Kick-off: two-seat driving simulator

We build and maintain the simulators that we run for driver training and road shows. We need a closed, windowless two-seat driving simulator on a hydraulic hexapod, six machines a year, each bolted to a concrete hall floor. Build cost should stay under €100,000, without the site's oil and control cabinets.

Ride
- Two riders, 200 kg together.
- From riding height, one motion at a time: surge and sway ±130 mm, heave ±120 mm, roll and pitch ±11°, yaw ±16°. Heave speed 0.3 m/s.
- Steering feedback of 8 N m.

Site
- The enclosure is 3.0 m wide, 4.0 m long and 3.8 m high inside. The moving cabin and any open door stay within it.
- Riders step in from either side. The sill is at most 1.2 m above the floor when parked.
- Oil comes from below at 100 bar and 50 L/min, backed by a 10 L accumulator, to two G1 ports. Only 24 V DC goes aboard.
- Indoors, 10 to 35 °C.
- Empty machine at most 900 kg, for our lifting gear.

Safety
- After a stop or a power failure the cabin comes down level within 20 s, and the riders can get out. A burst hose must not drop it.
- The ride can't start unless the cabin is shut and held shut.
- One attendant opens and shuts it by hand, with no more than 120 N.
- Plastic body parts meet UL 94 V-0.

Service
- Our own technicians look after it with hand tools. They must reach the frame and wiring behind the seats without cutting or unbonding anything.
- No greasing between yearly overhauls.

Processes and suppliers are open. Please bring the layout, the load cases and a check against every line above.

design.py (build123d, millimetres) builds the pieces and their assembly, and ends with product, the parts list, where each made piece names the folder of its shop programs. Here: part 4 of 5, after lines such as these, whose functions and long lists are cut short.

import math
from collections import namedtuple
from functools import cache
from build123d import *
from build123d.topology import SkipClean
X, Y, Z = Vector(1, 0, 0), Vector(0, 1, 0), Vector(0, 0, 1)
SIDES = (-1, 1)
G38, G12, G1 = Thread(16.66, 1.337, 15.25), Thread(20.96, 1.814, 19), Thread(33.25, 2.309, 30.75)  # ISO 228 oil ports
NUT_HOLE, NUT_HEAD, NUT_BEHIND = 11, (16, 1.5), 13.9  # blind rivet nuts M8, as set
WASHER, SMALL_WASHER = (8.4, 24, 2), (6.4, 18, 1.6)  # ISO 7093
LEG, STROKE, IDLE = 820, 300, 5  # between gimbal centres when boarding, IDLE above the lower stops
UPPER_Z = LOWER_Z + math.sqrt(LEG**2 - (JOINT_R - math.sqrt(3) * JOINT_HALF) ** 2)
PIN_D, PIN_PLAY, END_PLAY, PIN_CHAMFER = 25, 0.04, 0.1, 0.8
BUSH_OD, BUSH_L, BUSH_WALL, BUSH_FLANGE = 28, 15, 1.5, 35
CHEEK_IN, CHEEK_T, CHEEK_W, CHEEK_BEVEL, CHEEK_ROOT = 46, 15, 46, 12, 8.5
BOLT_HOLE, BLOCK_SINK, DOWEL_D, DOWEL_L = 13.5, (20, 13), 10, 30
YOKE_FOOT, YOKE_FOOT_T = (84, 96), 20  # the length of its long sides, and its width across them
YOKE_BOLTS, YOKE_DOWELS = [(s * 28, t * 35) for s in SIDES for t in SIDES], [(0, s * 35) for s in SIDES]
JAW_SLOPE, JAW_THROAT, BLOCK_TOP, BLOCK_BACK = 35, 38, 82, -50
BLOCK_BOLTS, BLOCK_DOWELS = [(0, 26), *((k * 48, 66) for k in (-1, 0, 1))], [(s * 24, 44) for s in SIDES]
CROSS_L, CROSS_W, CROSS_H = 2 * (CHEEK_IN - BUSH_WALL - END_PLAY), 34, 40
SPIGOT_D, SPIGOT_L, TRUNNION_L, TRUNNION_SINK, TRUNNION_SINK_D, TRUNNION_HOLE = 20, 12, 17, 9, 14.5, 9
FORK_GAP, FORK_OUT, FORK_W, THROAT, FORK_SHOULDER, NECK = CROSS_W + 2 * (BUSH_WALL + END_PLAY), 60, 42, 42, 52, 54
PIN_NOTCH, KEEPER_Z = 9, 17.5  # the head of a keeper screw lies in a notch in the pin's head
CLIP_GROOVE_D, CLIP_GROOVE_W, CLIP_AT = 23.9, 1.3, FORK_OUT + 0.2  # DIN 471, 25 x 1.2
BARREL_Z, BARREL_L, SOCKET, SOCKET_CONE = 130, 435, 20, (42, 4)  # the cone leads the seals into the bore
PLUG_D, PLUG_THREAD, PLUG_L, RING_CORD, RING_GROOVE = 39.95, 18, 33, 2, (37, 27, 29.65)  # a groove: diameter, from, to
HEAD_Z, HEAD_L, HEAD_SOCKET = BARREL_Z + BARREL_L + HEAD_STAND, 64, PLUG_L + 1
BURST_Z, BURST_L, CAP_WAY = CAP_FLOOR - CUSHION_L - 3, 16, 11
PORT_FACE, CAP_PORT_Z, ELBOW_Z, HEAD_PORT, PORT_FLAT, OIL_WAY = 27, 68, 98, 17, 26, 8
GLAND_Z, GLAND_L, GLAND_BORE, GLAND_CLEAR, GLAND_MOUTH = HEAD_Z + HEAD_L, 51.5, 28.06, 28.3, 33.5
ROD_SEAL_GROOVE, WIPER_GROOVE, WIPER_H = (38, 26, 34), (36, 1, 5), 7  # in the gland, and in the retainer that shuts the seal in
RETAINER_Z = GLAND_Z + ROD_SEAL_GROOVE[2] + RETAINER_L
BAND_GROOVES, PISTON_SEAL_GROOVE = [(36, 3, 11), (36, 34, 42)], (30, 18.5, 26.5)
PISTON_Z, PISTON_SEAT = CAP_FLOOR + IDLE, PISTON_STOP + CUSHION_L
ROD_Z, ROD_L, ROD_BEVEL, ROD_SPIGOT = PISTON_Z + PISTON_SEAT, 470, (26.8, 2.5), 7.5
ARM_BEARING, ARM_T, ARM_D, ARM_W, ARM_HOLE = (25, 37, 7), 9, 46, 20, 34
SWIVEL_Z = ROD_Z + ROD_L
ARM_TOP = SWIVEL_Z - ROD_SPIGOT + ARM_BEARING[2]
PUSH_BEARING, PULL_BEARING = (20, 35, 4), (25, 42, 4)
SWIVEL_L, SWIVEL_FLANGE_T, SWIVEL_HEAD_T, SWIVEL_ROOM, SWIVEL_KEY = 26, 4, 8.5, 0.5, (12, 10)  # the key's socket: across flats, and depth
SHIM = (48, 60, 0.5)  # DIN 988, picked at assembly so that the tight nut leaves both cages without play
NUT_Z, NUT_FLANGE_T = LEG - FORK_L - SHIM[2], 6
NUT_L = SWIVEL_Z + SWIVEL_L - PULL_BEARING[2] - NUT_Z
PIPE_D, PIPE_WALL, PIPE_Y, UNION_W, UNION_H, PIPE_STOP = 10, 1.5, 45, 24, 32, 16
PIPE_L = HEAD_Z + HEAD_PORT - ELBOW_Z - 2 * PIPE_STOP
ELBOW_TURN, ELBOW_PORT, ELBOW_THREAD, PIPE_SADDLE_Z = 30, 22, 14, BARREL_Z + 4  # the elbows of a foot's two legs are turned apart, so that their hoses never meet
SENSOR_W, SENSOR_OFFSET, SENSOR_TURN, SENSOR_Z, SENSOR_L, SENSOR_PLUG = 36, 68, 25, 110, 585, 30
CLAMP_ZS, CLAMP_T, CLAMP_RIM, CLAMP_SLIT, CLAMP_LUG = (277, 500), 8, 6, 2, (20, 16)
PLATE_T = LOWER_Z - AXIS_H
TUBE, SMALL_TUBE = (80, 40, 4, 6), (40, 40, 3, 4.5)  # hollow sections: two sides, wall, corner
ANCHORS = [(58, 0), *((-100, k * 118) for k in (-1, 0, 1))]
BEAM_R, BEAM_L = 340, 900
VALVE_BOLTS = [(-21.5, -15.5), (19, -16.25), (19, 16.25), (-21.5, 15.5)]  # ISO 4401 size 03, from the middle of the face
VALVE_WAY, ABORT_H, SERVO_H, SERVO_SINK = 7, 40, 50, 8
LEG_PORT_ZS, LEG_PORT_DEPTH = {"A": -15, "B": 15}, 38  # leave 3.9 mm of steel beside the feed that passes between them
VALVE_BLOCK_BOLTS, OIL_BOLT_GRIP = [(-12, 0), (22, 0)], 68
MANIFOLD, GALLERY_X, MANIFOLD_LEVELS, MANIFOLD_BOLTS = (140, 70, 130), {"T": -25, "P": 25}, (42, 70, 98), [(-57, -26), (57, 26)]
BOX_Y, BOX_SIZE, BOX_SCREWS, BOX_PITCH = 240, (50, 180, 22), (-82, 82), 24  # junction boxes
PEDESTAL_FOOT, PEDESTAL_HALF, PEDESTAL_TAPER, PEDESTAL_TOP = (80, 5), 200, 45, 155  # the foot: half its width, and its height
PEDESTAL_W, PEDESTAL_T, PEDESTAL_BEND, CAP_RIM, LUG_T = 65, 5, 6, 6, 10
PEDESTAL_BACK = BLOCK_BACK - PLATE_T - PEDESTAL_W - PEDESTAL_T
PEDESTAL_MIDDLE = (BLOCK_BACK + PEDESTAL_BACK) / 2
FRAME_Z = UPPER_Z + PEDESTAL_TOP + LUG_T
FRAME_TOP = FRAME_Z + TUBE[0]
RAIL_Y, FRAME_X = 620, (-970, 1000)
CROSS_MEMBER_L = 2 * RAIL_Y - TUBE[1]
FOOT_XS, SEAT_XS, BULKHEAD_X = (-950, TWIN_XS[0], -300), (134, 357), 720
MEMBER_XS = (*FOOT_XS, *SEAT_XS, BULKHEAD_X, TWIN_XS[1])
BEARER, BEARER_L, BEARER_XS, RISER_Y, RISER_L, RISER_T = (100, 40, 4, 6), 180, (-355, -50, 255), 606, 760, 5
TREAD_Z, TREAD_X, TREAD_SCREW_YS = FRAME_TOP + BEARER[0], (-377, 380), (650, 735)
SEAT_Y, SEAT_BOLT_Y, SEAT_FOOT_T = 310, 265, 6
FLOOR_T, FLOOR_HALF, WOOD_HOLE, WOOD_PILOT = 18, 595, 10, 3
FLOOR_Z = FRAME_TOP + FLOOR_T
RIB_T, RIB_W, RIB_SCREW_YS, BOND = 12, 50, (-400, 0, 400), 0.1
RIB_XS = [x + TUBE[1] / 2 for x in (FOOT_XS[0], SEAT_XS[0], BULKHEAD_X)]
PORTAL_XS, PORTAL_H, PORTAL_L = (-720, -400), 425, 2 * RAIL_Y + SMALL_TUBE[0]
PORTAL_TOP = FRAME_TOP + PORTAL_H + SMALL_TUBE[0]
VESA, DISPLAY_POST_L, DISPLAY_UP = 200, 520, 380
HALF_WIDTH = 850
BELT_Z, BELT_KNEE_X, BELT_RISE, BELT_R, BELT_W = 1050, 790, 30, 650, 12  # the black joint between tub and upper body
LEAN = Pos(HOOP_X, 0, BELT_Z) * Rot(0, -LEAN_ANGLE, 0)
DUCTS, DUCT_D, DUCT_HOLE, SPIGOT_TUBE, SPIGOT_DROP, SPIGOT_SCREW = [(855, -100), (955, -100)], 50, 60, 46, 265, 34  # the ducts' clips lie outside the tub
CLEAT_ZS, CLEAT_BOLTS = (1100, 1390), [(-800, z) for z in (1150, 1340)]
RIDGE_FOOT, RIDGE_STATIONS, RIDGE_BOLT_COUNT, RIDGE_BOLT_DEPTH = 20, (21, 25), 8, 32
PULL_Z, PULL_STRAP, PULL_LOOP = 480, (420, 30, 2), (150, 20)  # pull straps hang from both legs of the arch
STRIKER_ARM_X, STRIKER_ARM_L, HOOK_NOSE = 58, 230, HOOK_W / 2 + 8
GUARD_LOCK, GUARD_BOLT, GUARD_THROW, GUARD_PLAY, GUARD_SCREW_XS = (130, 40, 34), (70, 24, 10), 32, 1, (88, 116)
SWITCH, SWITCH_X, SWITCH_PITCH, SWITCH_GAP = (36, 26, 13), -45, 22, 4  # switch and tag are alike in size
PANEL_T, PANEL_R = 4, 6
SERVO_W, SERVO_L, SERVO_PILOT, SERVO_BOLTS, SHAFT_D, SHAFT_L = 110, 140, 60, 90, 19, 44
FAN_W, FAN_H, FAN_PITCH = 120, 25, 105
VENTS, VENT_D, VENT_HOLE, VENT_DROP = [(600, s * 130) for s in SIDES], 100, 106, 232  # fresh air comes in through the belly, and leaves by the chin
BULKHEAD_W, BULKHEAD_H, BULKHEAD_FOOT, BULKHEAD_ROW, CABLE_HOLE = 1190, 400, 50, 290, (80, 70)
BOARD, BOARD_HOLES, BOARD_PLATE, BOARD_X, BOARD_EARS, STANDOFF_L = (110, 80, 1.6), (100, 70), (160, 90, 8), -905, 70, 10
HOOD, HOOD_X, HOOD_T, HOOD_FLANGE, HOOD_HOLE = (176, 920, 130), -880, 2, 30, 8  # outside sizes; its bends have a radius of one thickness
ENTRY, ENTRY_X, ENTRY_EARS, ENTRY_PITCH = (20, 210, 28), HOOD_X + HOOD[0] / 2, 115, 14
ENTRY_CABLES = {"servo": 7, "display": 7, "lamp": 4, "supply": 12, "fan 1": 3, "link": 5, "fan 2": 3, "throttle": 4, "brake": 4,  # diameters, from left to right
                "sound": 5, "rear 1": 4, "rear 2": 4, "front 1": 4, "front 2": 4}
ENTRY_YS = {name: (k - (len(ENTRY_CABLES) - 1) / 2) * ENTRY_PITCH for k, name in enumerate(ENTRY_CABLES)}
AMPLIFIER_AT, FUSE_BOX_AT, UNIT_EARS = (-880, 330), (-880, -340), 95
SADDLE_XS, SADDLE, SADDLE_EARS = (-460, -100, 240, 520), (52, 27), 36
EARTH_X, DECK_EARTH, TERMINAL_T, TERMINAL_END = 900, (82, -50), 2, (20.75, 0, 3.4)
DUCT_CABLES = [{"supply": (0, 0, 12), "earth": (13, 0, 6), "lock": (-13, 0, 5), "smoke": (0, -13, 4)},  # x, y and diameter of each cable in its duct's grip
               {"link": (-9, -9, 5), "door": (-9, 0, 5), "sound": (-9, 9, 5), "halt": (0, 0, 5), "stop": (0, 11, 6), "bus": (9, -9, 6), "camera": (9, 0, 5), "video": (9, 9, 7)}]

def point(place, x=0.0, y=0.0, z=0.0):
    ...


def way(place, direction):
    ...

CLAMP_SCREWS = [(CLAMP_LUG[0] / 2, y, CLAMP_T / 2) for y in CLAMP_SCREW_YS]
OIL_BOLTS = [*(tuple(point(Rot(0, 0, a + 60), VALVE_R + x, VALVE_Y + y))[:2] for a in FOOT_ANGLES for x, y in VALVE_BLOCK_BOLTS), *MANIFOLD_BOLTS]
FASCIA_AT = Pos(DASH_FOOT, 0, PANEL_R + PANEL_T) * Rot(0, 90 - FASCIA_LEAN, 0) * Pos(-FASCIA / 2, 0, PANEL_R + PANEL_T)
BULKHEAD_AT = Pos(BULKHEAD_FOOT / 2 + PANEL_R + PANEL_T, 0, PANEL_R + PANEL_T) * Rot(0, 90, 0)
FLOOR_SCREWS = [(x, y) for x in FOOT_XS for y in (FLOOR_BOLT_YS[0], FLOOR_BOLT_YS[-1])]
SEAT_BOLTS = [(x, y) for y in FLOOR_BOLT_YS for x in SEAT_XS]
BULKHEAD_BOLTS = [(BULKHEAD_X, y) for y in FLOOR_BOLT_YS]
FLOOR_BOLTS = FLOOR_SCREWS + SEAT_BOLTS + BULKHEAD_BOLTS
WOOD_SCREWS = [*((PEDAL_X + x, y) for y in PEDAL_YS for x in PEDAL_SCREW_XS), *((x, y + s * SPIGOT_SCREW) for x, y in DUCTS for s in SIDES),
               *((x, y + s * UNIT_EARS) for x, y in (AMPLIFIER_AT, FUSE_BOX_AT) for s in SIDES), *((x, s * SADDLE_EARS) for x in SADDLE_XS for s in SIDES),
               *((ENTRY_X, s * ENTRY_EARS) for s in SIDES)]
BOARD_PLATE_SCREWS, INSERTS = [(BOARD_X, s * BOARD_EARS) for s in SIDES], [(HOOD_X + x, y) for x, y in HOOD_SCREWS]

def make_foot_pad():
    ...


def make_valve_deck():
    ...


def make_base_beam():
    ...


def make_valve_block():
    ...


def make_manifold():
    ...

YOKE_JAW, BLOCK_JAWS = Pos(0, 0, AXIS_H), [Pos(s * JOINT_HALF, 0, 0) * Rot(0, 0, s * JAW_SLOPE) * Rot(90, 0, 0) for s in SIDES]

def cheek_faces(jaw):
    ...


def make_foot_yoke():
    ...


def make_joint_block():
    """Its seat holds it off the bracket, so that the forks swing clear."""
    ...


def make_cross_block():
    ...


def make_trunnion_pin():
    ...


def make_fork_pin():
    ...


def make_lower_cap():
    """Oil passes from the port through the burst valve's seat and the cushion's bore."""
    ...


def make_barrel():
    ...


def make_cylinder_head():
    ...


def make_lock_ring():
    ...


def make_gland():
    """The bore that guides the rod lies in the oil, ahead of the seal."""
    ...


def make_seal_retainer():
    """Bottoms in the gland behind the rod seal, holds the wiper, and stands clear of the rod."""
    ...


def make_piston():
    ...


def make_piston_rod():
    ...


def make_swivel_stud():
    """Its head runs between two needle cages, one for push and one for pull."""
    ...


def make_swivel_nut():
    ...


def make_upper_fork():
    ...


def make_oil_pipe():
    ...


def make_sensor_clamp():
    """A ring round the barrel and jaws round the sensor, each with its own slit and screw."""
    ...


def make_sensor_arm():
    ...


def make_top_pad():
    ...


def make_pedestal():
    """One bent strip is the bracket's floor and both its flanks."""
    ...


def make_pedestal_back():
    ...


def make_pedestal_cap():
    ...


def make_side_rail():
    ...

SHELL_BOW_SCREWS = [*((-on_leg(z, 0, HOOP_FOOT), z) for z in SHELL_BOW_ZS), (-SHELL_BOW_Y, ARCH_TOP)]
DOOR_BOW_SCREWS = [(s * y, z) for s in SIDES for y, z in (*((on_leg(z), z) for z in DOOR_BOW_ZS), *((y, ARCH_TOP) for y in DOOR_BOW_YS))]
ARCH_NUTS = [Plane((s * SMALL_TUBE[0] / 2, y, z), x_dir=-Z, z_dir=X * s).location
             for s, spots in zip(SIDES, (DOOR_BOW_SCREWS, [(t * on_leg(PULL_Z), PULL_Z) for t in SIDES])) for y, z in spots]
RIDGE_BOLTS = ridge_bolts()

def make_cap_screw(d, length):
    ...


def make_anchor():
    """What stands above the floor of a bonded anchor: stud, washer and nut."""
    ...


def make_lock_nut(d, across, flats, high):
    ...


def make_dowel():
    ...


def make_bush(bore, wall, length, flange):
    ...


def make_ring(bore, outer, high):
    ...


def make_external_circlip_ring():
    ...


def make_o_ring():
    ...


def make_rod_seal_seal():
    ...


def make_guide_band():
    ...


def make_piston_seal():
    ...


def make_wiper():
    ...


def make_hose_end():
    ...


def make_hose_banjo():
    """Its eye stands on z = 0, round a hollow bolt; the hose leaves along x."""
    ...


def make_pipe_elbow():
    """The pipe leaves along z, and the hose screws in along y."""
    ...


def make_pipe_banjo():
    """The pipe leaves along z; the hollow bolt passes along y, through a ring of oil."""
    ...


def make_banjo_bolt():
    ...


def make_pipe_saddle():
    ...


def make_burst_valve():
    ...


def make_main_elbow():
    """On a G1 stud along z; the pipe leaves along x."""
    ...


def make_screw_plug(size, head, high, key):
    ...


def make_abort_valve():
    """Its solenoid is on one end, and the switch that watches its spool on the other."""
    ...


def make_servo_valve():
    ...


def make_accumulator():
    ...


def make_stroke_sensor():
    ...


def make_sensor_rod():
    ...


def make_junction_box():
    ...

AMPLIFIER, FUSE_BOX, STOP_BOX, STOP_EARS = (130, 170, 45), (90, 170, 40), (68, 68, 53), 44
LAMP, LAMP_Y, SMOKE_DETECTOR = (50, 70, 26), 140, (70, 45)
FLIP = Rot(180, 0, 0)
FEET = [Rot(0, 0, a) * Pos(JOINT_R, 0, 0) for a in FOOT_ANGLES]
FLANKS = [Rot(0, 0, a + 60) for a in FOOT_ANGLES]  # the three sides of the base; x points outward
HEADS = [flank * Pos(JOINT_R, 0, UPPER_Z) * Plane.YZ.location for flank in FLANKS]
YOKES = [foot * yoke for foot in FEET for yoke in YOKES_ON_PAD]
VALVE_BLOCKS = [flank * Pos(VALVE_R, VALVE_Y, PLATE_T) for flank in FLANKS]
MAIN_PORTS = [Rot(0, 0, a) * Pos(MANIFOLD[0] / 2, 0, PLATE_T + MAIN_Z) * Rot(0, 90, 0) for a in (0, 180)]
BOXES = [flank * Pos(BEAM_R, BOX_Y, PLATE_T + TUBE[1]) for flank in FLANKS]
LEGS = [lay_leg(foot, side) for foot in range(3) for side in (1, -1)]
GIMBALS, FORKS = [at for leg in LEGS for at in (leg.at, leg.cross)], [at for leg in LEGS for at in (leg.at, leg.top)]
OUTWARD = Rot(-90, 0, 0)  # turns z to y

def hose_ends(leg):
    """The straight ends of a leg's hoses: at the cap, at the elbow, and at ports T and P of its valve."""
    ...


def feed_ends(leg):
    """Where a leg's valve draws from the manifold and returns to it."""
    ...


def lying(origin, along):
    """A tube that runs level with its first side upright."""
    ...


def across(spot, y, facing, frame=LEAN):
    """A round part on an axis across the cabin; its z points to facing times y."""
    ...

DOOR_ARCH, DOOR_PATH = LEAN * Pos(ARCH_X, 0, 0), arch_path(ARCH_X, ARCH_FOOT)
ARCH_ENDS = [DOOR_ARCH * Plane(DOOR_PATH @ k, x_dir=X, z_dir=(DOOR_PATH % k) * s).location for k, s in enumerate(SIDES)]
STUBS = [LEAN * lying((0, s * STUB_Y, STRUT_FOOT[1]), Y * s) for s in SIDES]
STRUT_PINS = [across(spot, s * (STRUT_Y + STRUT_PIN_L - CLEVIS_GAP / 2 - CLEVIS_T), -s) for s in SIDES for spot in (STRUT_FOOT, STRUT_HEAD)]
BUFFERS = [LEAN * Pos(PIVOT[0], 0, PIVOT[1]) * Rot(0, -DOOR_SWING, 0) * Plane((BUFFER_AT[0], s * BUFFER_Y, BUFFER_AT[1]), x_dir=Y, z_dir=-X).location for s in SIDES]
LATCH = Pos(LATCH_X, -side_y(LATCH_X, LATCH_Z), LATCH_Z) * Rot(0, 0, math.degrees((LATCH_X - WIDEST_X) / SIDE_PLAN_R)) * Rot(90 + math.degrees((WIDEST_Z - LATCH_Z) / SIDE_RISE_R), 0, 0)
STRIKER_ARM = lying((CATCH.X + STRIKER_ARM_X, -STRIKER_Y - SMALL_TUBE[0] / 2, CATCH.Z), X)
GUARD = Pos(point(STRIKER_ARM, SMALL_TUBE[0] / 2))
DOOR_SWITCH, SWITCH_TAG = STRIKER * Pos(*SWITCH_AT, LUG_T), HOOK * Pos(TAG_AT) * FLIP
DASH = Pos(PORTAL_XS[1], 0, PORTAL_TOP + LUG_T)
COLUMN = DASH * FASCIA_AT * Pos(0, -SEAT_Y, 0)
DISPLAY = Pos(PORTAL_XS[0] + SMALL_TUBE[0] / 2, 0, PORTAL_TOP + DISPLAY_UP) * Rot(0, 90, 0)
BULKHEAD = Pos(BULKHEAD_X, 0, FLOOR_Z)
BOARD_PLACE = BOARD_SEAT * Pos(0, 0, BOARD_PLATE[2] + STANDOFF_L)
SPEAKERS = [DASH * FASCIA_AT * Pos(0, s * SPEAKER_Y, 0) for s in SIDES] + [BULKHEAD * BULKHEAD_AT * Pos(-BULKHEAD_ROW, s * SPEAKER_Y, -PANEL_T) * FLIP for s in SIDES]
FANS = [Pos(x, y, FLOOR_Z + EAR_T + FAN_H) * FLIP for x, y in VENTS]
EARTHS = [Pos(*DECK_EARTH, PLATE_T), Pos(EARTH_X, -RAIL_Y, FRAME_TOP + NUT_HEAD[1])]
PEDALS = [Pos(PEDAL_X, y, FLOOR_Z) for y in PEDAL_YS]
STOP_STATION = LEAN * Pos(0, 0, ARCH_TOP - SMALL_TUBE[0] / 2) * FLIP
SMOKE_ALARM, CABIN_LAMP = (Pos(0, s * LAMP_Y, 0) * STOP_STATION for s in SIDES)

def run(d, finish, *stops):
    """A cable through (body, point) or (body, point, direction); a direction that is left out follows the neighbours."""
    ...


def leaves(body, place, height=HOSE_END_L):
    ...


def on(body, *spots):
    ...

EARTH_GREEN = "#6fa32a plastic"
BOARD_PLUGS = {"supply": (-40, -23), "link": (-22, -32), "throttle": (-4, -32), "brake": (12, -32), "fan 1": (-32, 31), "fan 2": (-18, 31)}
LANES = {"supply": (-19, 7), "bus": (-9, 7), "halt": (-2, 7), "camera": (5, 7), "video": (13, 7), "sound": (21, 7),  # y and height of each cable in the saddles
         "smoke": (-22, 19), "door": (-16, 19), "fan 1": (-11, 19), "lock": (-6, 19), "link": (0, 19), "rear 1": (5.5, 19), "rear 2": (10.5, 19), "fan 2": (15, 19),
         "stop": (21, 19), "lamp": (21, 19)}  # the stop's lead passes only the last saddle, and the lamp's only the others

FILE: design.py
def cabin_lines():
    low, hole_z = FLOOR_Z + 14, point(BULKHEAD * BULKHEAD_AT, -CABLE_HOLE[1]).Z

    def back(*stops):
        return [(body, spot, *(-Vector(w) for w in direction)) for body, spot, *direction in stops[::-1]]

    def board(name):
        return [leaves("cabin", BOARD_PLACE * Pos(BOARD_PLUGS[name]), up) for up in (BOARD[2], 20)]

    def fuse(k):
        return [leaves("cabin", Pos(*FUSE_BOX_AT, FLOOR_Z) * Pos(0, 70 - 28 * k), FUSE_BOX[2] + up) for up in (0, 30)]

    def amplifier(k):
        return [leaves("cabin", Pos(*AMPLIFIER_AT, FLOOR_Z) * Pos(0, 28 * k - 70), AMPLIFIER[2] + up) for up in (0, 30)]

    def lane(name, rear=SADDLE_XS[-1] + 30, front=SADDLE_XS[0] - 30):
        """Forward through the saddles."""
        y, high = LANES[name]
        return [("cabin", (x, y, FLOOR_Z + high), -X) for x in (rear, front)]

    def grommet(name, **ends):
        y, high = LANES[name]
        return [*(("cabin", (BULKHEAD_X + x, y, hole_z + FLOOR_Z + high - low), -X) for x in (50, 20)), *lane(name, **ends)]

    def spigot(name):
        """A cable's diameter, and its way up through the spigot."""
        (x0, y0), (x, y, d) = next((spot, cables[name]) for spot, cables in zip(DUCTS, DUCT_CABLES) if name in cables)
        return d, *(("cabin", (x0 + x, y0 + y, FLOOR_Z + z), Z) for z in (-SPIGOT_DROP, 10))

    def duct(name, **ends):
        x, y, _ = spigot(name)[-1][1]
        return *spigot(name), ("cabin", (x - 12, (y + LANES[name][0]) / 2, hole_z - 10)), *grommet(name, **ends)

    def entry(name):
        """Forward through the frame in the hood's wall."""
        return [("cabin", (ENTRY_X + x, ENTRY_YS[name], FLOOR_Z + ENTRY[2] / 2), -X) for x in (14, -14)]

    def to_board(name):
        plug = board(name)
        return [*entry(name), ("cabin", plug[-1][1] + Vector(20, 0, 22), -X), *back(*plug)]

    def to_unit(name, socket):
        """Along the hood, and down into fuse box or amplifier."""
        top, s = socket[-1][1], math.copysign(1, ENTRY_YS[name])
        x = HOOD_X + abs(ENTRY_YS[name]) * 0.8 - 35
        return [*entry(name), ("cabin", (x, ENTRY_YS[name] + s * 60, low + 25)), ("cabin", (x, top.Y - s * 45, top.Z + 38), Y * s), *back(*socket)]

    def from_unit(name, socket):
        return ENTRY_CABLES[name], *back(*to_unit(name, socket))

    def from_board(name):
        return ENTRY_CABLES[name], *back(*to_board(name))

    def behind(place, depth):
        """Up behind the fascia, into the back of a unit."""
        end = point(place, 0, 0, -depth)
        return [("cabin", (-610, end.Y, PORTAL_TOP - 20), Z), ("cabin", end, way(place, Z))]

    def rise(name):
        return "cabin", (-620, LANES[name][0], low + 130), Z

    def to_side(s, x):
        """Out to the hoop behind a seat."""
        return [*(("cabin", (x, s * y, low), Y * s) for y in (90, FLOOR_HALF)), ("cabin", (x, s * 745, TREAD_Z))]

    def direct(name, s, x):
        """From the cabinet to the hoop without a break."""
        return *duct(name, front=SADDLE_XS[-1] - 12), *to_side(s, x)

    def up_hoop(s, unit, half, x=34):
        spots = [point(LEAN, x, s * y, z) for y, z in ((800, 150), (785, 660), (775, 780), (745, 930), (560, 1060), (310, 1060))]
        return [*on("cabin", *spots, point(unit, half + 55, -s * 50, 13)), ("cabin", point(unit, half, 0, 13), way(LEAN, -X))]

    def to_striker(name, x, end):
        return *direct(name, -1, x), ("cabin", (x, end.Y, end.Z - 70), Z), ("cabin", (x - 70, end.Y, end.Z), -X), ("cabin", end, -X)

    def into_display(y):
        return [("cabin", (-790, y, PORTAL_TOP + 170), Z), ("cabin", point(DISPLAY, 135, y), X)]

    def lead(d, *stops):
        return run(d, "black plastic", *stops)

    earth_d, *earth = spigot("earth")
    switch, servo = point(DOOR_SWITCH, SWITCH[0] / 2, 0, SWITCH[2] / 2), [behind(COLUMN * Pos(0, y), PANEL_T + SERVO_L) for y in (-25, 0, 25)]
    lines = [lead(*duct("supply"), *to_unit("supply", fuse(0))),
             run(earth_d, EARTH_GREEN, *earth, *on("cabin", (930, -170, 1060), (985, -480, 1030), (990, -610, 965)), ("cabin", point(EARTHS[1], *TERMINAL_END), -X)),
             lead(*from_unit("lamp", fuse(1)), *back(*lane("lamp", SEAT_XS[1] + 30)), *to_side(1, 455), *up_hoop(1, CABIN_LAMP, LAMP[0] / 2)),
             lead(5, *fuse(2), ("cabin", (-925, -200, FLOOR_Z + 100), Y), *back(*board("supply"))),
             lead(6, *fuse(3), *(("cabin", (-940, s * 270, FLOOR_Z + 110), Y) for s in SIDES), *back(*amplifier(3))),
             lead(*from_unit("display", fuse(4)), ("cabin", (-745, -110, low + 60), Z), ("cabin", (-775, -150, PORTAL_TOP - 60)), *into_display(-160)),
             lead(*from_unit("servo", fuse(5)), ("cabin", (-720, -130, low + 90)), ("cabin", (-670, -250, PORTAL_TOP - 110)), *servo[0]),
             lead(*duct("bus"), rise("bus"), *servo[1]),
             lead(*duct("halt"), rise("halt"), *servo[2]),
             lead(*duct("camera"), rise("camera"), *behind(DASH * FASCIA_AT, 0)),
             lead(*duct("video"), ("cabin", (-770, 60, low + 160)), *into_display(160)),
             lead(*duct("sound"), *to_unit("sound", amplifier(0))),
             lead(*duct("link"), *to_board("link")),
             lead(*direct("stop", 1, 470), *up_hoop(1, STOP_STATION, STOP_BOX[0] / 2, 44)),
             lead(*direct("smoke", -1, 475), *up_hoop(-1, SMOKE_ALARM, SMOKE_DETECTOR[0] / 2)),
             lead(*to_striker("door", 455, switch)),
             lead(*to_striker("lock", 465, point(GUARD, GUARD_LOCK[0], 0, GUARD_LOCK[2] - 10)))]
    for k, s in enumerate(SIDES, 1):
        end, fan = point(SPEAKERS[k + 1], 0, 0, -37), point(FANS[k - 1], 0, s * FAN_W / 2, 12)
        lines += [lead(*from_unit(f"front {k}", amplifier(k + 3)), ("cabin", (-720, 80 + 15 * k, low + 90), Z), ("cabin", (-680, 100 + s * 150, PORTAL_TOP - 90)), *behind(SPEAKERS[k - 1], 37)),
                  lead(*from_unit(f"rear {k}", amplifier(k)), *back(*grommet(f"rear {k}")), *on("cabin", (850, s * 60, 1110), (870, end.Y * 0.8, 1220)), ("cabin", end, -X)),
                  lead(*from_board(f"fan {k}"), *back(*lane(f"fan {k}")), ("cabin", fan, Y * s))]
    for k, (name, pedal) in enumerate(zip(("throttle", "brake"), PEDALS)):
        lines.append(lead(*from_board(name), ("cabin", (-758 - 6 * k, -30, low + 22), -Y), ("cabin", point(pedal, -204 - 6 * k, 85, 14), -Y), *(("cabin", point(pedal, x, 43, 14), X) for x in (-170, -15))))
    return lines


# ---- Motion
RIDE_HEIGHT = 200  # heave from boarding height to mid-stroke


def pose(seconds, surge=0, sway=0, heave=0, roll=0, pitch=0, yaw=0, **controls):
    """A step of the ride: the six strokes that put the cabin there, counted from the boarding length."""
    move = Pos(-surge, -sway, UPPER_Z + RIDE_HEIGHT + heave) * Rot(roll, pitch, yaw) * Pos(0, 0, -UPPER_Z)
    return {"move": {f"leg {leg.n}": round(((move * leg.top).position - leg.at.position).length - LEG, 1) for leg in LEGS} | controls, "seconds": seconds}


def joint(name, kind, parent, child, place, axis, **more):
    return {"name": name, "type": kind, "on": parent, "moves": child, "at": place.position, "axis": way(place, axis), **more}


def leg_joints(leg):
    n, skew = leg.n, round(math.degrees(math.asin(way(leg.top, Z).dot(way(leg.cross, X)))))  # the upper pin swings evenly about square, which it passes in the ride
    return [joint(f"lower trunnion {n}", "hinge", "base", f"lower cross {n}", leg.at, X, range=[-35, 35]),
            joint(f"lower pin {n}", "hinge", f"lower cross {n}", f"barrel {n}", leg.at, Y, range=[-30, 30]),
            joint(f"leg {n}", "slide", f"barrel {n}", f"rod {n}", leg.at * Pos(0, 0, GLAND_Z), Z, range=[-IDLE, STROKE - IDLE]),
            joint(f"swivel {n}", "hinge", f"rod {n}", f"fork {n}", leg.at * Pos(0, 0, SWIVEL_Z + SWIVEL_L / 2), Z),
            joint(f"upper pin {n}", "hinge", f"fork {n}", f"upper cross {n}", leg.top, Y, range=[skew - 35, skew + 35])]


# ---- Copies and the order of assembly
def copies(name, count, group=1):
    """The names of one group of count copies."""
    return [f"{name}-{(group - 1) * count + k + 1}" for k in range(count)]


def put(names, direction, travel, **more):
    return {"put": [names] if isinstance(names, str) else names, "from": direction, "travel": travel, **more}


def put_by(names, *moves):
    return {"put": [names] if isinstance(names, str) else names, "path": list(moves)}


def unit(name, first, steps, direction, travel):
    return [{"group": name, "steps": [{"put": [first] if isinstance(first, str) else first}, *steps]}, put(f"@{name}", direction, travel)]


def cross_parts(g):
    return [f"Cross block-{g}", *copies("Cross bush", 2, g), *copies("Trunnion pin", 2, g), *copies("Trunnion screw", 2, g)]


def leg_bodies(n):
    def own(*names):
        return [f"{name}-{n}" for name in names]

    return {f"lower cross {n}": cross_parts(2 * n - 1),
            f"barrel {n}": [*own("Barrel", "Lower cap", "Burst valve", "Cylinder head", "Lock ring", "Gland", "Rod seal", "Seal retainer", "Wiper", "Stroke sensor"),
                            *own("Oil pipe", "Pipe saddle", "Pipe elbow", "Pipe banjo", "Banjo bolt"), *copies("O-ring", 3, n),
                            *copies("Sensor clamp", 2, n), *copies("Clamp screw", 4, n), *copies("Hose end", 6, n)[:2], f"Fork pin-{2 * n - 1}", f"Circlip-{2 * n - 1}", f"Keeper screw-{2 * n - 1}"],
            f"rod {n}": [*own("Piston rod", "Piston", "Piston seal", "Swivel stud", "Arm bearing", "Sensor arm", "Sensor rod", "Sensor nut"), *copies("Guide band", 2, n)],
            f"fork {n}": [*own("Upper fork", "Swivel nut", "Swivel shim", "Thrust bearing", "Pull bearing"), f"Fork pin-{2 * n}", f"Circlip-{2 * n}", f"Keeper screw-{2 * n}"],
            f"upper cross {n}": cross_parts(2 * n)}


def bush_steps(first, jaws):
    faces = [face for jaw in jaws for face in cheek_faces(jaw)]
    return [put(f"Cheek bush-{k}", way(face, Z), 20) for k, face in enumerate(faces, first)]


def yoke_steps(k):
    """Press the bushes into foot yoke k, and bolt it on its dowels."""
    return [put(copies("Dowel", 2, k), Z, 30), *unit(f"foot yoke {k}", f"Foot yoke-{k}", bush_steps(2 * k - 1, [YOKES[k - 1] * YOKE_JAW]), Z, 40), put(copies("Yoke bolt", 4, k), Z, 50)]


def block_steps(k):
    """With the cabin's frame on props, joint block k slides over the crosses of two legs onto its dowels."""
    head = HEADS[k - 1]
    out = way(head, Z)
    way_in = [out * 100, Z * -400] if out.X < 0 else [out * 100]  # the front one comes up through the chin
    return [{"group": f"joint block {k}", "steps": [{"put": [f"Joint block-{k}"]}, *bush_steps(9 + 4 * k, [head * jaw for jaw in BLOCK_JAWS])]},
            put_by(f"@joint block {k}", *way_in), put_by(copies("Block bolt", 4, k), *way_in)]


def cross_steps(g):
    pin, outward = way(GIMBALS[g - 1], Y), way(GIMBALS[g - 1], -Z)
    return [*unit(f"cross {g}", f"Cross block-{g}", [put(bush, pin * s, 20) for bush, s in zip(copies("Cross bush", 2, g), SIDES)], outward, 50),
            put(f"Fork pin-{g}", pin, 75), put(f"Circlip-{g}", -pin, 10), put(f"Keeper screw-{g}", pin, 20)]


def trunnion_steps(g):
    at = GIMBALS[g - 1]
    radial = Vector(at.position.X, at.position.Y).normalized()
    return [put_by(part, *([axis * 40, radial * math.copysign(150, axis.dot(radial))] if g % 2 else [axis * 45, radial * 90, Z * -300]))
            for name in ("Trunnion pin", "Trunnion screw") for part, axis in zip(copies(name, 2, g), (way(at, -X), way(at, X)))]


def leg_steps(leg):
    n, out, top = leg.n, way(leg.at, Z), way(leg.at, Y)
    rings, bands, clamps = copies("O-ring", 3, n), copies("Guide band", 2, n), copies("Sensor clamp", 2, n)
    hoses = zip(copies("Hose end", 6, n)[:2], hose_ends(leg))
    piston = [put(f"Piston seal-{n}", -out, 60), put(bands[0], -out, 45), put(bands[1], out, 110), put(f"Piston rod-{n}", out, 35)]
    gland = [put(rings[2], -out, 15), put(f"Rod seal-{n}", out, 30), put(f"Seal retainer-{n}", out, 25), put(f"Wiper-{n}", out, 15)]
    swivel = [put(f"Pull bearing-{n}", -out, 60), *unit(f"swivel nut {n}", f"Swivel nut-{n}", [put(f"Swivel shim-{n}", out, 20)], -out, 60)]
    steps = [put(clamps[0], -out, 200), put(clamps[1], out, 120), put(f"Pipe saddle-{n}", -out, 30),
             *unit(f"cap {n}", f"Lower cap-{n}", [put(f"Burst valve-{n}", out, 55), put(rings[0], out, 15)], -out, 45),
             *unit(f"piston {n}", f"Piston-{n}", piston, out, BARREL_L + 10),
             *unit(f"head {n}", f"Cylinder head-{n}", [put(f"Lock ring-{n}", -out, 55), put(rings[1], -out, 15)], out, 215),
             *unit(f"gland {n}", f"Gland-{n}", gland, out, 140),
             put(f"Pipe banjo-{n}", top, 20), put(f"Banjo bolt-{n}", top, 55), put(f"Oil pipe-{n}", -out, PIPE_L + 20), put(f"Pipe elbow-{n}", -out, 25),
             *(put(name, way(end, Z), 20) for name, end in hoses),
             put([f"Stroke sensor-{n}", f"Sensor rod-{n}"], out, 450), put(copies("Clamp screw", 4, n), way(leg.sensor, X), 30),
             *unit(f"arm {n}", f"Sensor arm-{n}", [put(f"Arm bearing-{n}", out, 15)], out, 25), put(f"Sensor nut-{n}", out, 15),
             *unit(f"swivel {n}", f"Swivel stud-{n}", swivel, out, 35),
             put(f"Thrust bearing-{n}", out, 10), put(f"Upper fork-{n}", out, 40), *cross_steps(2 * n - 1), *cross_steps(2 * n)]
    return [*unit(f"cylinder {n}", f"Barrel-{n}", steps, Z, 80), *trunnion_steps(2 * n - 1)]


def base_steps():
    steps = [{"put": ["Valve deck-1"]}, put(copies("Base beam", 3), Z, 50), put(copies("Foot pad", 3), -Z, 30), put(copies("Floor anchor", 12), Z, 40),  # studs are bonded into the floor before their nuts go on
             *(step for k in range(1, 7) for step in yoke_steps(k)),
             put([*copies("Valve block", 3), "Manifold-1"], Z, 30), put(copies("Oil block bolt", 8), Z, 150), put("Gallery plug-1", Z, 30),
             *(put_by(name, way(port, Z) * 25, Z * 200) for name, port in zip(copies("Main elbow", 2), MAIN_PORTS)),  # each stud goes in first, and its elbow follows on a swivel nut
             put("Accumulator-1", Z, 30)]
    for leg in LEGS:
        back = way(leg.valve, Z)
        steps += [put(name, way(end, Z), 70) for name, end in zip(copies("Hose end", 6, leg.n)[2:], hose_ends(leg)[2:] + feed_ends(leg))]
        steps += [put(copies("Hose banjo", 2, leg.n), -back, 20), put(copies("Port bolt", 2, leg.n), -back, 55),
                  put(f"Abort valve-{leg.n}", back, 30), put_by(f"Servo valve-{leg.n}", back * 5, way(leg.ports["P"], Z) * 70, Z * 200), put(copies("Valve screw", 4, leg.n), back, 100)]
    return steps + [put(copies("Junction box", 3), Z, 30), put(copies("Box screw", 6), Z, 40), put("Earth terminal-1", Z, 10), put("Earth screw-1", Z, 30)]


def frame_steps():
    lean = way(LEAN, Z)
    return [put(copies("Cross member", len(MEMBER_XS)), Z, 100), put("Side rail-2", Y, 20), put(copies("Pedestal cap", 3), -Z, 20),
            *(put(copies(name, 3), -Z, 20) for name in ("Top pad", "Pedestal", "Pedestal back")),
            put(copies("Outrigger", 2), Z, 20), put("Hoop-1", way(LEAN, X), 60), put(["Hoop brace left-1", "Hoop brace right-1"], X, 700),
            put(copies("Strut stub", 2), way(LEAN, X), 60), put(copies("Strut lug", 4), way(LEAN, -X), 60),
            put(copies("Hinge lug", 2), lean, 60), put("Striker arm-1", Y, 20), put("Striker-1", Y, 20),
            put(copies("Portal post", 4), Z, 20), put(copies("Portal beam", 2), Z, 20), put(copies("Display post", 2), Z, 20),
            put(copies("Dash lug", 4), Z, 20), *(put(part, Y * s, 300) for k, s in enumerate(SIDES, 1) for part in (f"Sill riser-{k}", copies("Sill bearer", 3, k))),
            put(copies("Rivet nut", 9), X, 20), put(copies("Rivet nut", 28)[9:], Z, 20)]

def cockpit_steps():
    face = way(COLUMN, Z)
    from_nose = Z * 200, X * -2600
    washers = copies("Washer", 27)
    return [put_by("Floor-1", *from_nose), put_by(washers[9:15], *from_nose), put_by(copies("Floor screw", 6), *from_nose), put("Earth terminal-2", Z, 30), put("Earth screw-2", Z, 40),
            put(copies("Duct spigot", 2), Z, SPIGOT_DROP + 10), put(["Supply grip-1", "Signal grip-1", "Amplifier-1", "Fuse box-1", "Board plate-1", "Cable entry-1"], Z, 30), put(copies("Cable saddle", len(SADDLE_XS)), Z, 30),
            put(copies("Air duct", 2), Z, VENT_DROP + 10), *(put([f"Fan frame-{k}", f"Fan rotor-{k}"], Z, 20) for k in (1, 2)), put(copies("Fan screw", 8), Z, 50),
            *(put_by([f"Pedal base-{k}", f"Pedal-{k}"], *from_nose) for k in (1, 2)), put_by(copies("Wood screw", len(WOOD_SCREWS + BOARD_PLATE_SCREWS)), Z * 250, from_nose[1]),
            put_by(copies("Seat", 2), Z * 60, X * 620, Z * 1500), *(put_by(parts, Z * 55, X * 800, Z * 1500) for parts in (washers[15:23], copies("Seat bolt", 8))),
            *unit("bulkhead", "Bulkhead-1", [put("Grommet-1", X, 15), put(copies("Speaker", 2, 2), -X, 50), put(copies("Speaker screw", 8, 2), -X, 20)], Z, 100),
            put(copies("Standoff", 4), Z, 15), put("Input board-1", Z, 20), put(copies("Board screw", 4), Z, 15),
            put(copies("Wood insert", 4), Z, 20), put("Equipment hood-1", Z, 150), put(copies("Hood washer", 4), Z, 10), put(copies("Hood screw", 4), Z, 25),
            put(washers[23:], Z, 10), put(copies("Bulkhead bolt", 4), Z, 50), put("Display-1", X, 30), put(copies("Display screw", 4), -X, 60),
            *unit("dashboard", "Dashboard-1", [put(["Steering motor-1", "Steering shaft-1"], -face, 6), put(copies("Motor screw", 4), face, 25),
                                               put([*copies("Speaker", 2), "Camera-1"], face, 50), put([*copies("Speaker screw", 8), *copies("Unit screw", 2)], face, 20)], Z, 30),
            put(copies("Dash washer", 8), Z, 10), put(copies("Dash screw", 8), Z, 20), put("Wheel hub-1", face, 45), put(["Set screw-1", *copies("Hub screw", 2)], way(COLUMN, X), 45),
            put("Steering wheel-1", face, 30), put(copies("Wheel screw", 6), face, 20),
            put(["Stop station-1", "Stop button-1"], way(LEAN, -Z), 30), put(["Cabin lamp-1", "Smoke detector-1"], way(LEAN, -Z), 30), put(copies("Unit screw", 8)[2:], way(LEAN, -Z), 20)]


SHELL_FLANGES = ("Shell bow", "Shell cleat", "Ridge flange")
DOOR_PARTS = ["Door arch-1", "Torque tube-1", "Door skin left-1", "Door skin right-1", "Door seal-1", "Door spine-1", "Door strap-1", "Door bow-1", "Latch plate-1", "Latch housing-1",
              *copies("Tube plug", 2, 4), *copies("Door lug", 4), *(f"{name}-{k}" for name in ("Strut pin", "Plain washer", "Lock nut") for k in (2, 4)),
              *(c for name in ("Door sill", "Hinge arm", "Hinge bush", "Buffer pad", "Door stop", "Stop stud", "Torque plug", "Pull strap", "Latch nut") for c in copies(name, 2)),
              *(c for name in ("Arch nut", "Arch washer", "Arch screw") for c in copies(name, len(ARCH_NUTS)))]
LATCH_PARTS = ["Latch knob-1", "Latch hook-1", "Hook washer-1", "Hook screw-1", "Switch tag-1", *copies("Switch screw", 2, 2)]
STRUT_RODS = {1: ["Gas spring rod-1", "Strut lock-1"], 2: ["Gas spring rod-2"]}


def door_steps():
    out, back, bolts = way(LATCH, Z), way(LEAN, X), len(DOOR_BOW_SCREWS)
    nuts, washers, screws = (copies(name, len(ARCH_NUTS)) for name in ("Arch nut", "Arch washer", "Arch screw"))
    shell = [put("Door spine-1", -back, 20), put("Door strap-1", (Z - X).normalized(), 100), put("Door skin left-1", -Y, 900),
             put(copies("Door sill", 2), -Z, 30), put("Door seal-1", back, 20)]
    door = [put("Torque tube-1", back, 20), put([*copies("Hinge arm", 2), *copies("Door lug", 4)], back, 80), put(copies("Buffer pad", 2), way(BUFFERS[0], Z), 20), put("Latch plate-1", -back, 20),
            *(put([f"Hinge bush-{k}", f"Torque plug-{k}"], Y * s, 15) for k, s in enumerate(SIDES, 1)), *(put(plug, way(end, Z), 20) for plug, end in zip(copies("Tube plug", 2, 4), ARCH_ENDS)),
            put(nuts[:bolts], -back, 20), put(nuts[bolts:], back, 20), put(copies("Pull strap", 2), back, 20), put(washers[bolts:], back, 10), put(screws[bolts:], back, 40),
            *unit("door shell", "Door bow-1", shell, -back, 500),
            *(put_by(copies(name, bolts // 2, k), back * -40, Vector(0, -s * 120, -40), Z * -1300) for name in ("Arch washer", "Arch screw") for k, s in enumerate(SIDES, 1)),
            put("Latch nut-2", way(LATCH, -X), 100), put(["Latch housing-1", "Latch knob-1"], out, 90), put("Latch nut-1", -out, 80),
            put("Latch hook-1", -out, 15), put("Hook washer-1", -out, 10), put("Hook screw-1", -out, 25), put("Switch tag-1", -out, 15), put(copies("Switch screw", 2, 2), -out, 30)]
    steps = [put(["Striker pin-1", "Door switch-1"], -Y, 30), put(copies("Switch screw", 2), -Y, 30), *unit("door", "Door arch-1", door, Z, 1400)]
    for k, s in enumerate(SIDES, 1):
        spring = put_by([f"Gas spring tube-{k}", *STRUT_RODS[k]], way(LEAN, Vector(-60, 0, -30)), Y * -s * 100, back * 220, Z * 900)  # goes in at its free length, with the door propped open
        steps += [put(f"Hinge pin-{k}", Y * -s, 40), spring, put(copies("Strut pin", 2, k), Y * -s, 45),
                  put(copies("Plain washer", 2, k), Y * s, 15), put(copies("Lock nut", 2, k), Y * s, 15), put([f"Door stop-{k}", f"Stop stud-{k}"], way(BUFFERS[0], Z), 30)]
    steps += [put_by(copies("Guard sleeve", 2), Z * 50, Y * -300), put(["Guard lock-1", "Guard bolt-1"], Z, 30), put(copies("Guard screw", 2), Z, 95),
              *(put_by(copies(name, 2, 3), Z * -25, Y * -300) for name in ("Plain washer", "Lock nut"))]
    return steps


def by_doorway(names, *moves):
    """Parts that are handed in through the door's open right side."""
    return put_by(names, *moves, Y * 3 * HALF_WIDTH)


def shell_steps():
    """The rear shells go on from the sides; their screws are reached from the seats. The door's right skin is bonded last, set to its seams."""
    ahead, count = way(LEAN, -X), len(SHELL_BOW_SCREWS)
    steps = [put("Roof bow-1", way(LEAN, Z), 300), put("Tail spine-1", Y, 70)]
    for k, (s, hand) in enumerate(zip(SIDES, ("left", "right")), 1):
        steps += unit(f"rear shell {hand}", f"Rear shell {hand}-1", [put([f"{name}-{k}" for name in SHELL_FLANGES], Y * -s, 900)], Y * s, 900)
        for *on_legs, on_top in (copies(name, count, k) for name in ("Shell washer", "Shell screw")):
            steps += [by_doorway(on_legs, ahead * 30, Y * -s * 70, ahead * 390, Z * 180), by_doorway(on_top, ahead * 30, Z * -150, ahead * 390)]
        steps += [by_doorway(copies(name, 2, group), X * t * 45, Y * -s * 150, X * (-750 - t * 55), Z * 140)
                  for name, group, t in (("Cleat washer", k, -1), ("Cleat bolt", k, -1), ("Cleat washer", k + 2, 1), ("Cleat nut", k, 1))]
    for k, (x, z) in enumerate(RIDGE_BOLTS, 1):
        steps += [by_doorway(name, Y * s * 60, Vector(BULKHEAD_X - x, 0, 2000 - z), X * -900)
                  for name, s in ((f"Ridge washer-{k}", -1), (f"Ridge bolt-{k}", -1), (f"Ridge washer-{k + RIDGE_BOLT_COUNT}", 1), (f"Ridge nut-{k}", 1))]
    return [*steps, put("Door skin right-1", Y, 900)]


def order():
    tub = [put("Belly keel-1", -Z, 60), put("Rear rib-1", X, 20), put("Tail keel-1", X, 20), put("Belly strap-1", (X - Z).normalized(), 100),
           *(put(f"Cross strap {hand}-1", (Y * s - Z).normalized(), 50) for s, hand in zip(SIDES, ("left", "right"))),
           put(["Front tub left-1", "Rear tub left-1"], -Y, 900), put(["Front tub right-1", "Rear tub right-1"], Y, 900),
           put(["Chin strap-1", "Side strap left-1", "Side strap right-1"], Z, 600), put("Chin rib-1", Z, 600), put("Chin keel-1", Z, 600), put("Belt seal-1", Z, 30)]
    plugs = [put(f"{name}-{k}", out, 20) for name, first, outs in (("Tube plug", 1, (-Y, Y, -Y, Y, Z, Z)), ("Tube plug", 9, (-X, X, Y, -Y)), ("Rail plug", 1, (-X, X, -X, X, Y, -Y))) for k, out in enumerate(outs, first)]
    sills = [*(put(wing, Z, 130) for wing in copies("Wing floor", 2)), *(put_by(f"Sill board-{k}", Z * 35, Y * s * 900) for k, s in enumerate(SIDES, 1)),
             put(copies("Sill washer", 12), Z, 10), put(copies("Sill screw", 12), Z, 35), put("Sill cushion-1", Z, 20)]
    cabin = [*frame_steps(), *plugs, *unit("tub", "Middle rib-1", tub, -Z, 750), put(copies("Washer", 9), X, 10), put(copies("Rib screw", 9), X, 40), *sills,
             *(put(copies("Dowel", 2, k), way(head, Z), 30) for k, head in enumerate(HEADS, 7))]
    return [*base_steps(), *(step for leg in LEGS for step in leg_steps(leg)), *unit("cabin frame", "Side rail-1", cabin, Z, 300), *(step for k in (1, 2, 3) for step in block_steps(k)),
            *(step for leg in LEGS for step in trunnion_steps(2 * leg.n)), *cockpit_steps(), *door_steps(), *shell_steps()]


def pairs(how, firsts, seconds):
    """Each of the firsts joined to each of the seconds."""
    return [[a, b, how] for a in firsts for b in seconds]


def joins():
    # Welds are MAG fillets; ABS is bonded to ABS with a tough, gap-filling methacrylate, to plywood and steel with elastic polyurethane in fillets,
    # and the rubber strips with contact adhesive on a primer.
    # Screws in metal go in with medium thread lock, the threads of cap, rod and swivel with a strong one.
    found = pairs("weld", copies("Side rail", 2), copies("Cross member", len(MEMBER_XS))) + pairs("weld", ["Valve deck-1"], copies("Base beam", 3))
    for k, carriers in enumerate((["Side rail-2", "Cross member-5"], ["Cross member-2", "Cross member-7"], ["Side rail-1", "Cross member-5"]), 1):
        found += pairs("weld", [f"Base beam-{k}"], [f"Foot pad-{k}", f"Foot pad-{k % 3 + 1}"])
        found += pairs("weld", [f"Pedestal-{k}", f"Pedestal cap-{k}"], [f"Top pad-{k}", f"Pedestal back-{k}"]) + pairs("weld", [f"Pedestal cap-{k}"], [f"Pedestal-{k}", *carriers])
        found += pairs("press", copies("Cheek bush", 4, k + 3), [f"Joint block-{k}"]) + pairs("press", copies("Dowel", 2, k + 6), [f"Top pad-{k}"]) + pairs("press", copies("Dowel", 4, k), [f"Foot pad-{k}"])
    found += pairs("weld", ["Striker arm-1"], ["Hoop-1", "Striker-1"]) + pairs("press", copies("Tube plug", 2, 5), ["Striker arm-1"])
    found += pairs("weld", ["Portal beam-1"], copies("Display post", 2)) + pairs("weld", ["Portal beam-2"], copies("Dash lug", 4))
    found += pairs("weld", ["Door arch-1"], ["Torque tube-1", "Latch plate-1"]) + pairs("stake", copies("Arch nut", len(ARCH_NUTS)), ["Door arch-1"])
    found += pairs("glue", ["Belly strap-1"], ["Belly keel-1", "Tail keel-1"]) + pairs("glue", ["Door spine-1"], ["Door strap-1", "Door bow-1"])
    found += [["Chin strap-1", "Chin keel-1", "glue"], ["Tail keel-1", "Tail spine-1", "glue"]]
    found += pairs("glue", ["Roof bow-1"], ["Hoop-1", "Tail spine-1"]) + pairs("glue", ["Rear rib-1"], ["Belly keel-1", "Tail keel-1"]) + [["Chin keel-1", "Chin rib-1", "glue"]]
    for k, hand in enumerate(("left", "right"), 1):
        found += pairs("weld", [f"Side rail-{k}"], [f"Outrigger-{k}", f"Sill riser-{k}", f"Portal post-{k}", f"Portal post-{k + 2}"]) + pairs("weld", [f"Portal beam-{k}"], copies("Portal post", 2, k))
        found += pairs("weld", ["Hoop-1"], [f"Outrigger-{k}", f"Strut stub-{k}", f"Hinge lug-{k}"]) + pairs("weld", ["Torque tube-1"], [f"Hinge arm-{k}", *copies("Door lug", 2, k)])
        found += pairs("weld", [f"Hoop brace {hand}-1"], [f"Side rail-{k}", "Hoop-1"])
        found += pairs("weld", [f"Strut stub-{k}"], copies("Strut lug", 2, k)) + [[f"Buffer pad-{k}", f"Hinge arm-{k}", "weld"], [f"Hinge bush-{k}", f"Hinge arm-{k}", "press"]]
        found += [[f"Torque plug-{k}", "Torque tube-1", "press"], [f"Tube plug-{k + 10}", f"Strut stub-{k}", "press"]]
        found += [[f"Cross strap {hand}-1", "Middle rib-1", "glue"], [f"Rear tub {hand}-1", "Rear rib-1", "glue"]]
        found += pairs("weld", copies("Sill bearer", 3, k), [f"Side rail-{k}", f"Sill riser-{k}"])
        found += pairs("glue", [f"Front tub {hand}-1", f"Rear tub {hand}-1"], [f"Cross strap {hand}-1", f"Side strap {hand}-1", "Belly strap-1", f"Sill board-{k}", "Belt seal-1"])
        found += pairs("glue", [f"Front tub {hand}-1"], ["Chin rib-1", "Chin strap-1"])
        found += pairs("glue", [f"Wing floor-{k}"], [f"Front tub {hand}-1", f"Side rail-{k}", "Chin keel-1"]) + [["Sill cushion-1", f"Sill board-{k}", "glue"]]
        found += pairs("glue", [f"Rear shell {hand}-1"], [f"{name}-{k}" for name in SHELL_FLANGES])
        found += pairs("glue", [f"Door skin {hand}-1"], ["Door bow-1", "Door strap-1", f"Door sill-{k}", "Door seal-1"])
    for k in (1, 2):
        found += pairs("press", copies("Tube plug", 2, k), [f"Portal beam-{k}"]) + [[f"Tube plug-{k + 4}", f"Display post-{k}", "press"], [f"Tube plug-{k + 6}", "Door arch-1", "press"]]
        found += pairs("press", copies("Rail plug", 2, k), [f"Side rail-{k}"])
    found += [[f"Rail plug-{k + 4}", f"Outrigger-{k}", "press"] for k in (1, 2)]
    found += [["Supply grip-1", "Duct spigot-1", "press"], ["Signal grip-1", "Duct spigot-2", "press"], ["Grommet-1", "Bulkhead-1", "snap"], ["Wheel hub-1", "Steering shaft-1", "clamp"]]
    nut_xs = [x - TUBE[1] / 2 for x in RIB_XS for _ in RIB_SCREW_YS] + [x for x, _ in FLOOR_BOLTS]
    found += [[f"Rivet nut-{k}", tube, "stake"] for k, tube in enumerate([*(f"Cross member-{MEMBER_XS.index(x) + 1}" for x in nut_xs), "Side rail-1"], 1)]
    for n in range(1, 7):
        found += pairs("press", copies("Cheek bush", 2, n), [f"Foot yoke-{n}"])
        found += pairs("clamp", copies("Sensor clamp", 2, n), [f"Barrel-{n}", f"Stroke sensor-{n}"])
        found += pairs("crimp", [f"Oil pipe-{n}"], [f"Pipe banjo-{n}", f"Pipe elbow-{n}"])  # a union nut drives a cutting ring into the pipe, and can be undone
        found += pairs("clamp", [f"Pipe saddle-{n}"], [f"Barrel-{n}", f"Oil pipe-{n}"]) + [[f"Arm bearing-{n}", f"Piston rod-{n}", "press"], [f"Arm bearing-{n}", f"Sensor arm-{n}", "glue"]]
    for g in range(1, 13):
        found += pairs("press", copies("Cross bush", 2, g), [f"Cross block-{g}"]) + [[f"Circlip-{g}", f"Fork pin-{g}", "snap"]]
    return found


def threads(holes):
    return [thread(False, h.thread, h.at, Vector(h.at) + Vector(h.along) * h.thread_depth) for h in holes if h.thread]


def thread(male, size, start, end):
    start, end = ((0, 0, p) if isinstance(p, (int, float)) else p for p in (start, end))
    return {"male": male, "d": size.d, "pitch": size.pitch, "from": start, "to": end}


def made(material, finish, *names, **more):
    return {name: {"folder": name.lower().replace(" ", "_"), "material": material, "finish": finish, **more} for name in names}


def bought(what, material, finish, grams, **more):
    return {"bought": what, "material": material, "finish": finish, "grams": grams, **more}


if __name__ == "__main__":
    def at(places, piece):
        return [place * piece for place in places]

    screw, bush = cache(make_cap_screw), make_bush(PIN_D, BUSH_WALL, BUSH_L, BUSH_FLANGE)
    along = lambda *heights: [leg.at * Pos(0, 0, z) for leg in LEGS for z in heights]
    beside = lambda z: [leg.sensor * Pos(0, -SENSOR_OFFSET, z) for leg in LEGS]
    ring_at = sum(RING_GROOVE[1:]) / 2
    trunnions = [g * Rot(0, s * 90, 0) * Pos(0, 0, CROSS_L / 2) for g in GIMBALS for s in SIDES]
    outrigger_z, frame_middle = FRAME_TOP + TUBE[0] / 2, FRAME_Z + TUBE[0] / 2
    hoop_foot_x = point(LEAN, 0, 0, outrigger_z - BELT_Z).X
    outriggers = [lying((hoop_foot_x, s * CROSS_MEMBER_L / 2, outrigger_z), Y * s) for s in SIDES]
    tread_seats = [Pos(x, s * y, TREAD_Z + FLOOR_T) for s in SIDES for x in BEARER_XS for y in TREAD_SCREW_YS]
    tube_ends = [*(lying((x, s * PORTAL_L / 2, PORTAL_TOP - SMALL_TUBE[0] / 2), Y * s) for x in PORTAL_XS for s in SIDES),
                 *(Pos(PORTAL_XS[0], s * VESA / 2, PORTAL_TOP + DISPLAY_POST_L) for s in SIDES), *ARCH_ENDS, STRIKER_ARM * FLIP, STRIKER_ARM * Pos(0, 0, STRIKER_ARM_L),
                 *(stub * FLIP for stub in STUBS)]
    rib_seats = [Pos(x + RIB_T, y, frame_middle) * Rot(0, 90, 0) for x in RIB_XS for y in RIB_SCREW_YS]
    floor_seats, seat_seats, bulkhead_seats = ([Pos(x, y, FLOOR_Z + t) for x, y in spots] for spots, t in ((FLOOR_SCREWS, 0), (SEAT_BOLTS, SEAT_FOOT_T), (BULKHEAD_BOLTS, PANEL_T)))
    rivet_nuts = [*(p * Pos(0, 0, -RIB_T) for p in rib_seats), *(Pos(x, y, FRAME_TOP) for x, y in (*FLOOR_BOLTS, (EARTH_X, -RAIL_Y)))]
    arch_nuts = [DOOR_ARCH * nut for nut in ARCH_NUTS]
    pull_straps = [p * Pos(0, 0, NUT_HEAD[1]) for p in arch_nuts[-2:]]
    arch_seats = [p * Pos(0, 0, RIB_T) for p in arch_nuts[:-2]] + [p * Pos(0, 0, PULL_STRAP[2]) for p in pull_straps]
    nut_seats = [p * FLIP for p in (*STRUT_PINS, *(GUARD * Pos(x, 0, -SMALL_TUBE[0]) for x in GUARD_SCREW_XS))]
    hood_seats = [Pos(x, y, FLOOR_Z + HOOD_T) for x, y in INSERTS]
    washered = lambda seats: [p * Pos(0, 0, WASHER[2]) for p in seats]
    turned_over = lambda z, thick: [Pos(0, 0, z), Pos(0, 0, z + thick) * FLIP]
    shell_seats = [LEAN * Pos(-SMALL_TUBE[0] / 2 - RIB_T, -s * y, z) * Rot(0, -90, 0) for s in SIDES for y, z in SHELL_BOW_SCREWS]
    cleat_seats = [[Pos(RIB_XS[2] + t * RIB_T, -s * y, z) * Rot(0, 90 * t, 0) for s in SIDES for y, z in CLEAT_BOLTS] for t in SIDES]  # of the heads, and of the nuts
    ridge_seats = [[across(spot, t * 1.5 * RIB_T, t, Location()) for spot in RIDGE_BOLTS] for t in SIDES]
    on_washers = lambda seats: [p * Pos(0, 0, SMALL_WASHER[2]) for p in seats]
    leg_ports = [leg.ports[name] for leg in LEGS for name in LEG_PORT_ZS]
    jaws = [yoke * YOKE_JAW for yoke in YOKES] + [head * jaw for head in HEADS for jaw in BLOCK_JAWS]
    middle_seam = Plane.XZ.offset(-RIB_T / 2).location
    assembly = Compound(children=[
        Location() * make_valve_deck(),  # Valve deck-1
        *at(FEET, make_foot_pad()),  # Foot pad
        *at([f * Pos(BEAM_R, BEAM_L / 2, PLATE_T + TUBE[1] / 2) * Rot(90, 0, 0) for f in FLANKS], make_base_beam()),  # Base beam
        *at([f * Pos(x, y, PLATE_T) for f in FEET for x, y in ANCHORS], make_anchor()),  # Floor anchor
        *at(YOKES, make_foot_yoke()),  # Foot yoke
        *at([yoke * Pos(x, y, YOKE_FOOT_T) for yoke in YOKES for x, y in YOKE_BOLTS], screw(12, 35)),  # Yoke bolt
        *at(HEADS, make_joint_block()),  # Joint block
        *at([head * Pos(x, y, CHEEK_W / 2 - BLOCK_SINK[1]) for head in HEADS for x, y in BLOCK_BOLTS], screw(12, 80)),  # Block bolt
        *at([p * Pos(x, y, z - DOWEL_L / 2) for places, spots, z in ((YOKES, YOKE_DOWELS, 0), (HEADS, BLOCK_DOWELS, BLOCK_BACK)) for p in places for x, y in spots], make_dowel()),  # Dowel
        *at([face for jaw in jaws for face in cheek_faces(jaw)], bush),  # Cheek bush
        *at(GIMBALS, make_cross_block()),  # Cross block
        *at([g * Rot(-90 * s, 0, 0) * Pos(0, 0, CROSS_W / 2) for g in GIMBALS for s in SIDES], bush),  # Cross bush
        *at(trunnions, make_trunnion_pin()),  # Trunnion pin
        *at([t * Pos(0, 0, TRUNNION_L - TRUNNION_SINK) for t in trunnions], screw(8, 30)),  # Trunnion screw
        *at([g * Pos(0, FORK_OUT / 2, 0) * Rot(90, 0, 0) for g in FORKS], make_fork_pin()),  # Fork pin
        *at([g * Pos(0, FORK_OUT / 2, KEEPER_Z) * OUTWARD for g in FORKS], screw(5, 10)),  # Keeper screw
        *at([g * Pos(0, FORK_OUT / 2 - CLIP_AT - 0.05, 0) * Rot(90, 0, 0) for g in FORKS], make_external_circlip_ring()),  # Circlip
        *at(along(0), make_lower_cap()),  # Lower cap
        *at(along(BURST_Z - BURST_L), make_burst_valve()),  # Burst valve
        *at(along(BARREL_Z), make_barrel()),  # Barrel
        *at(along(HEAD_Z), make_cylinder_head()),  # Cylinder head
        *at(along(BARREL_Z + BARREL_L), make_lock_ring()),  # Lock ring
        *at(along(GLAND_Z), make_gland()),  # Gland
        *at(along(BARREL_Z + ring_at, BARREL_Z + BARREL_L - ring_at, GLAND_Z - ring_at), make_o_ring()),  # O-ring
        *at([place * FLIP for place in along(GLAND_Z + ROD_SEAL_GROOVE[2])], make_rod_seal_seal()),  # Rod seal
        *at(along(RETAINER_Z), make_seal_retainer()),  # Seal retainer
        *at(along(RETAINER_Z + WIPER_GROOVE[1]), make_wiper()),  # Wiper
        *at(along(PISTON_Z), make_piston()),  # Piston
        *at(along(PISTON_Z + PISTON_SEAL_GROOVE[1] + 0.1), make_piston_seal()),  # Piston seal
        *at(along(*(PISTON_Z + g[1] + 0.1 for g in BAND_GROOVES)), make_guide_band()),  # Guide band
        *at(along(ROD_Z), make_piston_rod()),  # Piston rod
        *at(along(SWIVEL_Z), make_swivel_stud()),  # Swivel stud
        *at(along(NUT_Z), make_swivel_nut()),  # Swivel nut
        *at(along(NUT_Z), make_ring(*SHIM)),  # Swivel shim
        *at(along(NUT_Z + NUT_L), make_ring(*PULL_BEARING)),  # Pull bearing
        *at(along(SWIVEL_Z + SWIVEL_L + SWIVEL_HEAD_T), make_ring(*PUSH_BEARING)),  # Thrust bearing
        *at([leg.top for leg in LEGS], make_upper_fork()),  # Upper fork
        *at([leg.at * Pos(0, PIPE_Y, ELBOW_Z + PIPE_STOP) for leg in LEGS], make_oil_pipe()),  # Oil pipe
        *at([leg.at * Pos(0, PIPE_Y, HEAD_Z + HEAD_PORT) * Rot(0, 180, 0) for leg in LEGS], make_pipe_banjo()),  # Pipe banjo
        *at([leg.at * Pos(0, PORT_FACE + UNION_H, HEAD_Z + HEAD_PORT) * OUTWARD for leg in LEGS], make_banjo_bolt()),  # Banjo bolt
        *at(along(PIPE_SADDLE_Z), make_pipe_saddle()),  # Pipe saddle
        *at([leg.elbow for leg in LEGS], make_pipe_elbow()),  # Pipe elbow
        *at([end for leg in LEGS for end in hose_ends(leg) + feed_ends(leg)], make_hose_end()),  # Hose end
        *at([leg.sensor * Pos(0, 0, z) for leg in LEGS for z in CLAMP_ZS], make_sensor_clamp()),  # Sensor clamp
        *at([leg.sensor * Pos(0, 0, z) * Pos(spot) * Rot(0, 90, 0) for leg in LEGS for z in CLAMP_ZS for spot in CLAMP_SCREWS], screw(4, 16)),  # Clamp screw
        *at(beside(SENSOR_Z), make_stroke_sensor()),  # Stroke sensor
        *at(beside(ARM_TOP - ARM_T), make_sensor_rod()),  # Sensor rod
        *at([leg.sensor * Pos(0, 0, ARM_TOP) for leg in LEGS], make_sensor_arm()),  # Sensor arm
        *at(along(SWIVEL_Z - ROD_SPIGOT), make_ring(*ARM_BEARING)),  # Arm bearing
        *at(beside(ARM_TOP), make_lock_nut(5, 8, 4.7, 6.2)),  # Sensor nut
        *at(VALVE_BLOCKS, make_valve_block()),  # Valve block
        Pos(0, 0, PLATE_T) * make_manifold(),  # Manifold-1
        *at([Pos(x, y, PLATE_T + OIL_BOLT_GRIP) for x, y in OIL_BOLTS], screw(8, 80)),  # Oil block bolt
        Pos(GALLERY_X["P"], 0, PLATE_T + MANIFOLD[2]) * make_accumulator(),  # Accumulator-1
        Pos(GALLERY_X["T"], 0, PLATE_T + MANIFOLD[2]) * make_screw_plug(G12, 26, 4, 10),  # Gallery plug-1
        *at(MAIN_PORTS, make_main_elbow()),  # Main elbow
        *at(leg_ports, make_hose_banjo()),  # Hose banjo
        *at([p * Pos(0, 0, UNION_H) for p in leg_ports], make_banjo_bolt()),  # Port bolt
        *at([leg.valve for leg in LEGS], make_abort_valve()),  # Abort valve
        *at([leg.valve * Pos(0, 0, ABORT_H) for leg in LEGS], make_servo_valve()),  # Servo valve
        *at([leg.valve * Pos(x, y, ABORT_H + SERVO_H - SERVO_SINK) for leg in LEGS for x, y in VALVE_BOLTS], screw(5, 90)),  # Valve screw
        *at(BOXES, make_junction_box()),  # Junction box
        *at([b * Pos(0, y, BOX_SIZE[2]) for b in BOXES for y in BOX_SCREWS], screw(4, 30)),  # Box screw
        *at([h * Pos(0, 0, BLOCK_BACK - PLATE_T) for h in HEADS], make_top_pad()),  # Top pad
        *at([h * Pos(0, 0, PEDESTAL_BACK + PEDESTAL_T) for h in HEADS], make_pedestal()),  # Pedestal
        *at([h * Pos(0, 0, PEDESTAL_BACK) for h in HEADS], make_pedestal_back()),  # Pedestal back

        *at([h * Pos(0, PEDESTAL_TOP, PEDESTAL_MIDDLE) * OUTWARD for h in HEADS], make_pedestal_cap()),  # Pedestal cap
        *at([lying((FRAME_X[0], s * RAIL_Y, frame_middle), X) for s in SIDES], make_side_rail()),  # Side rail
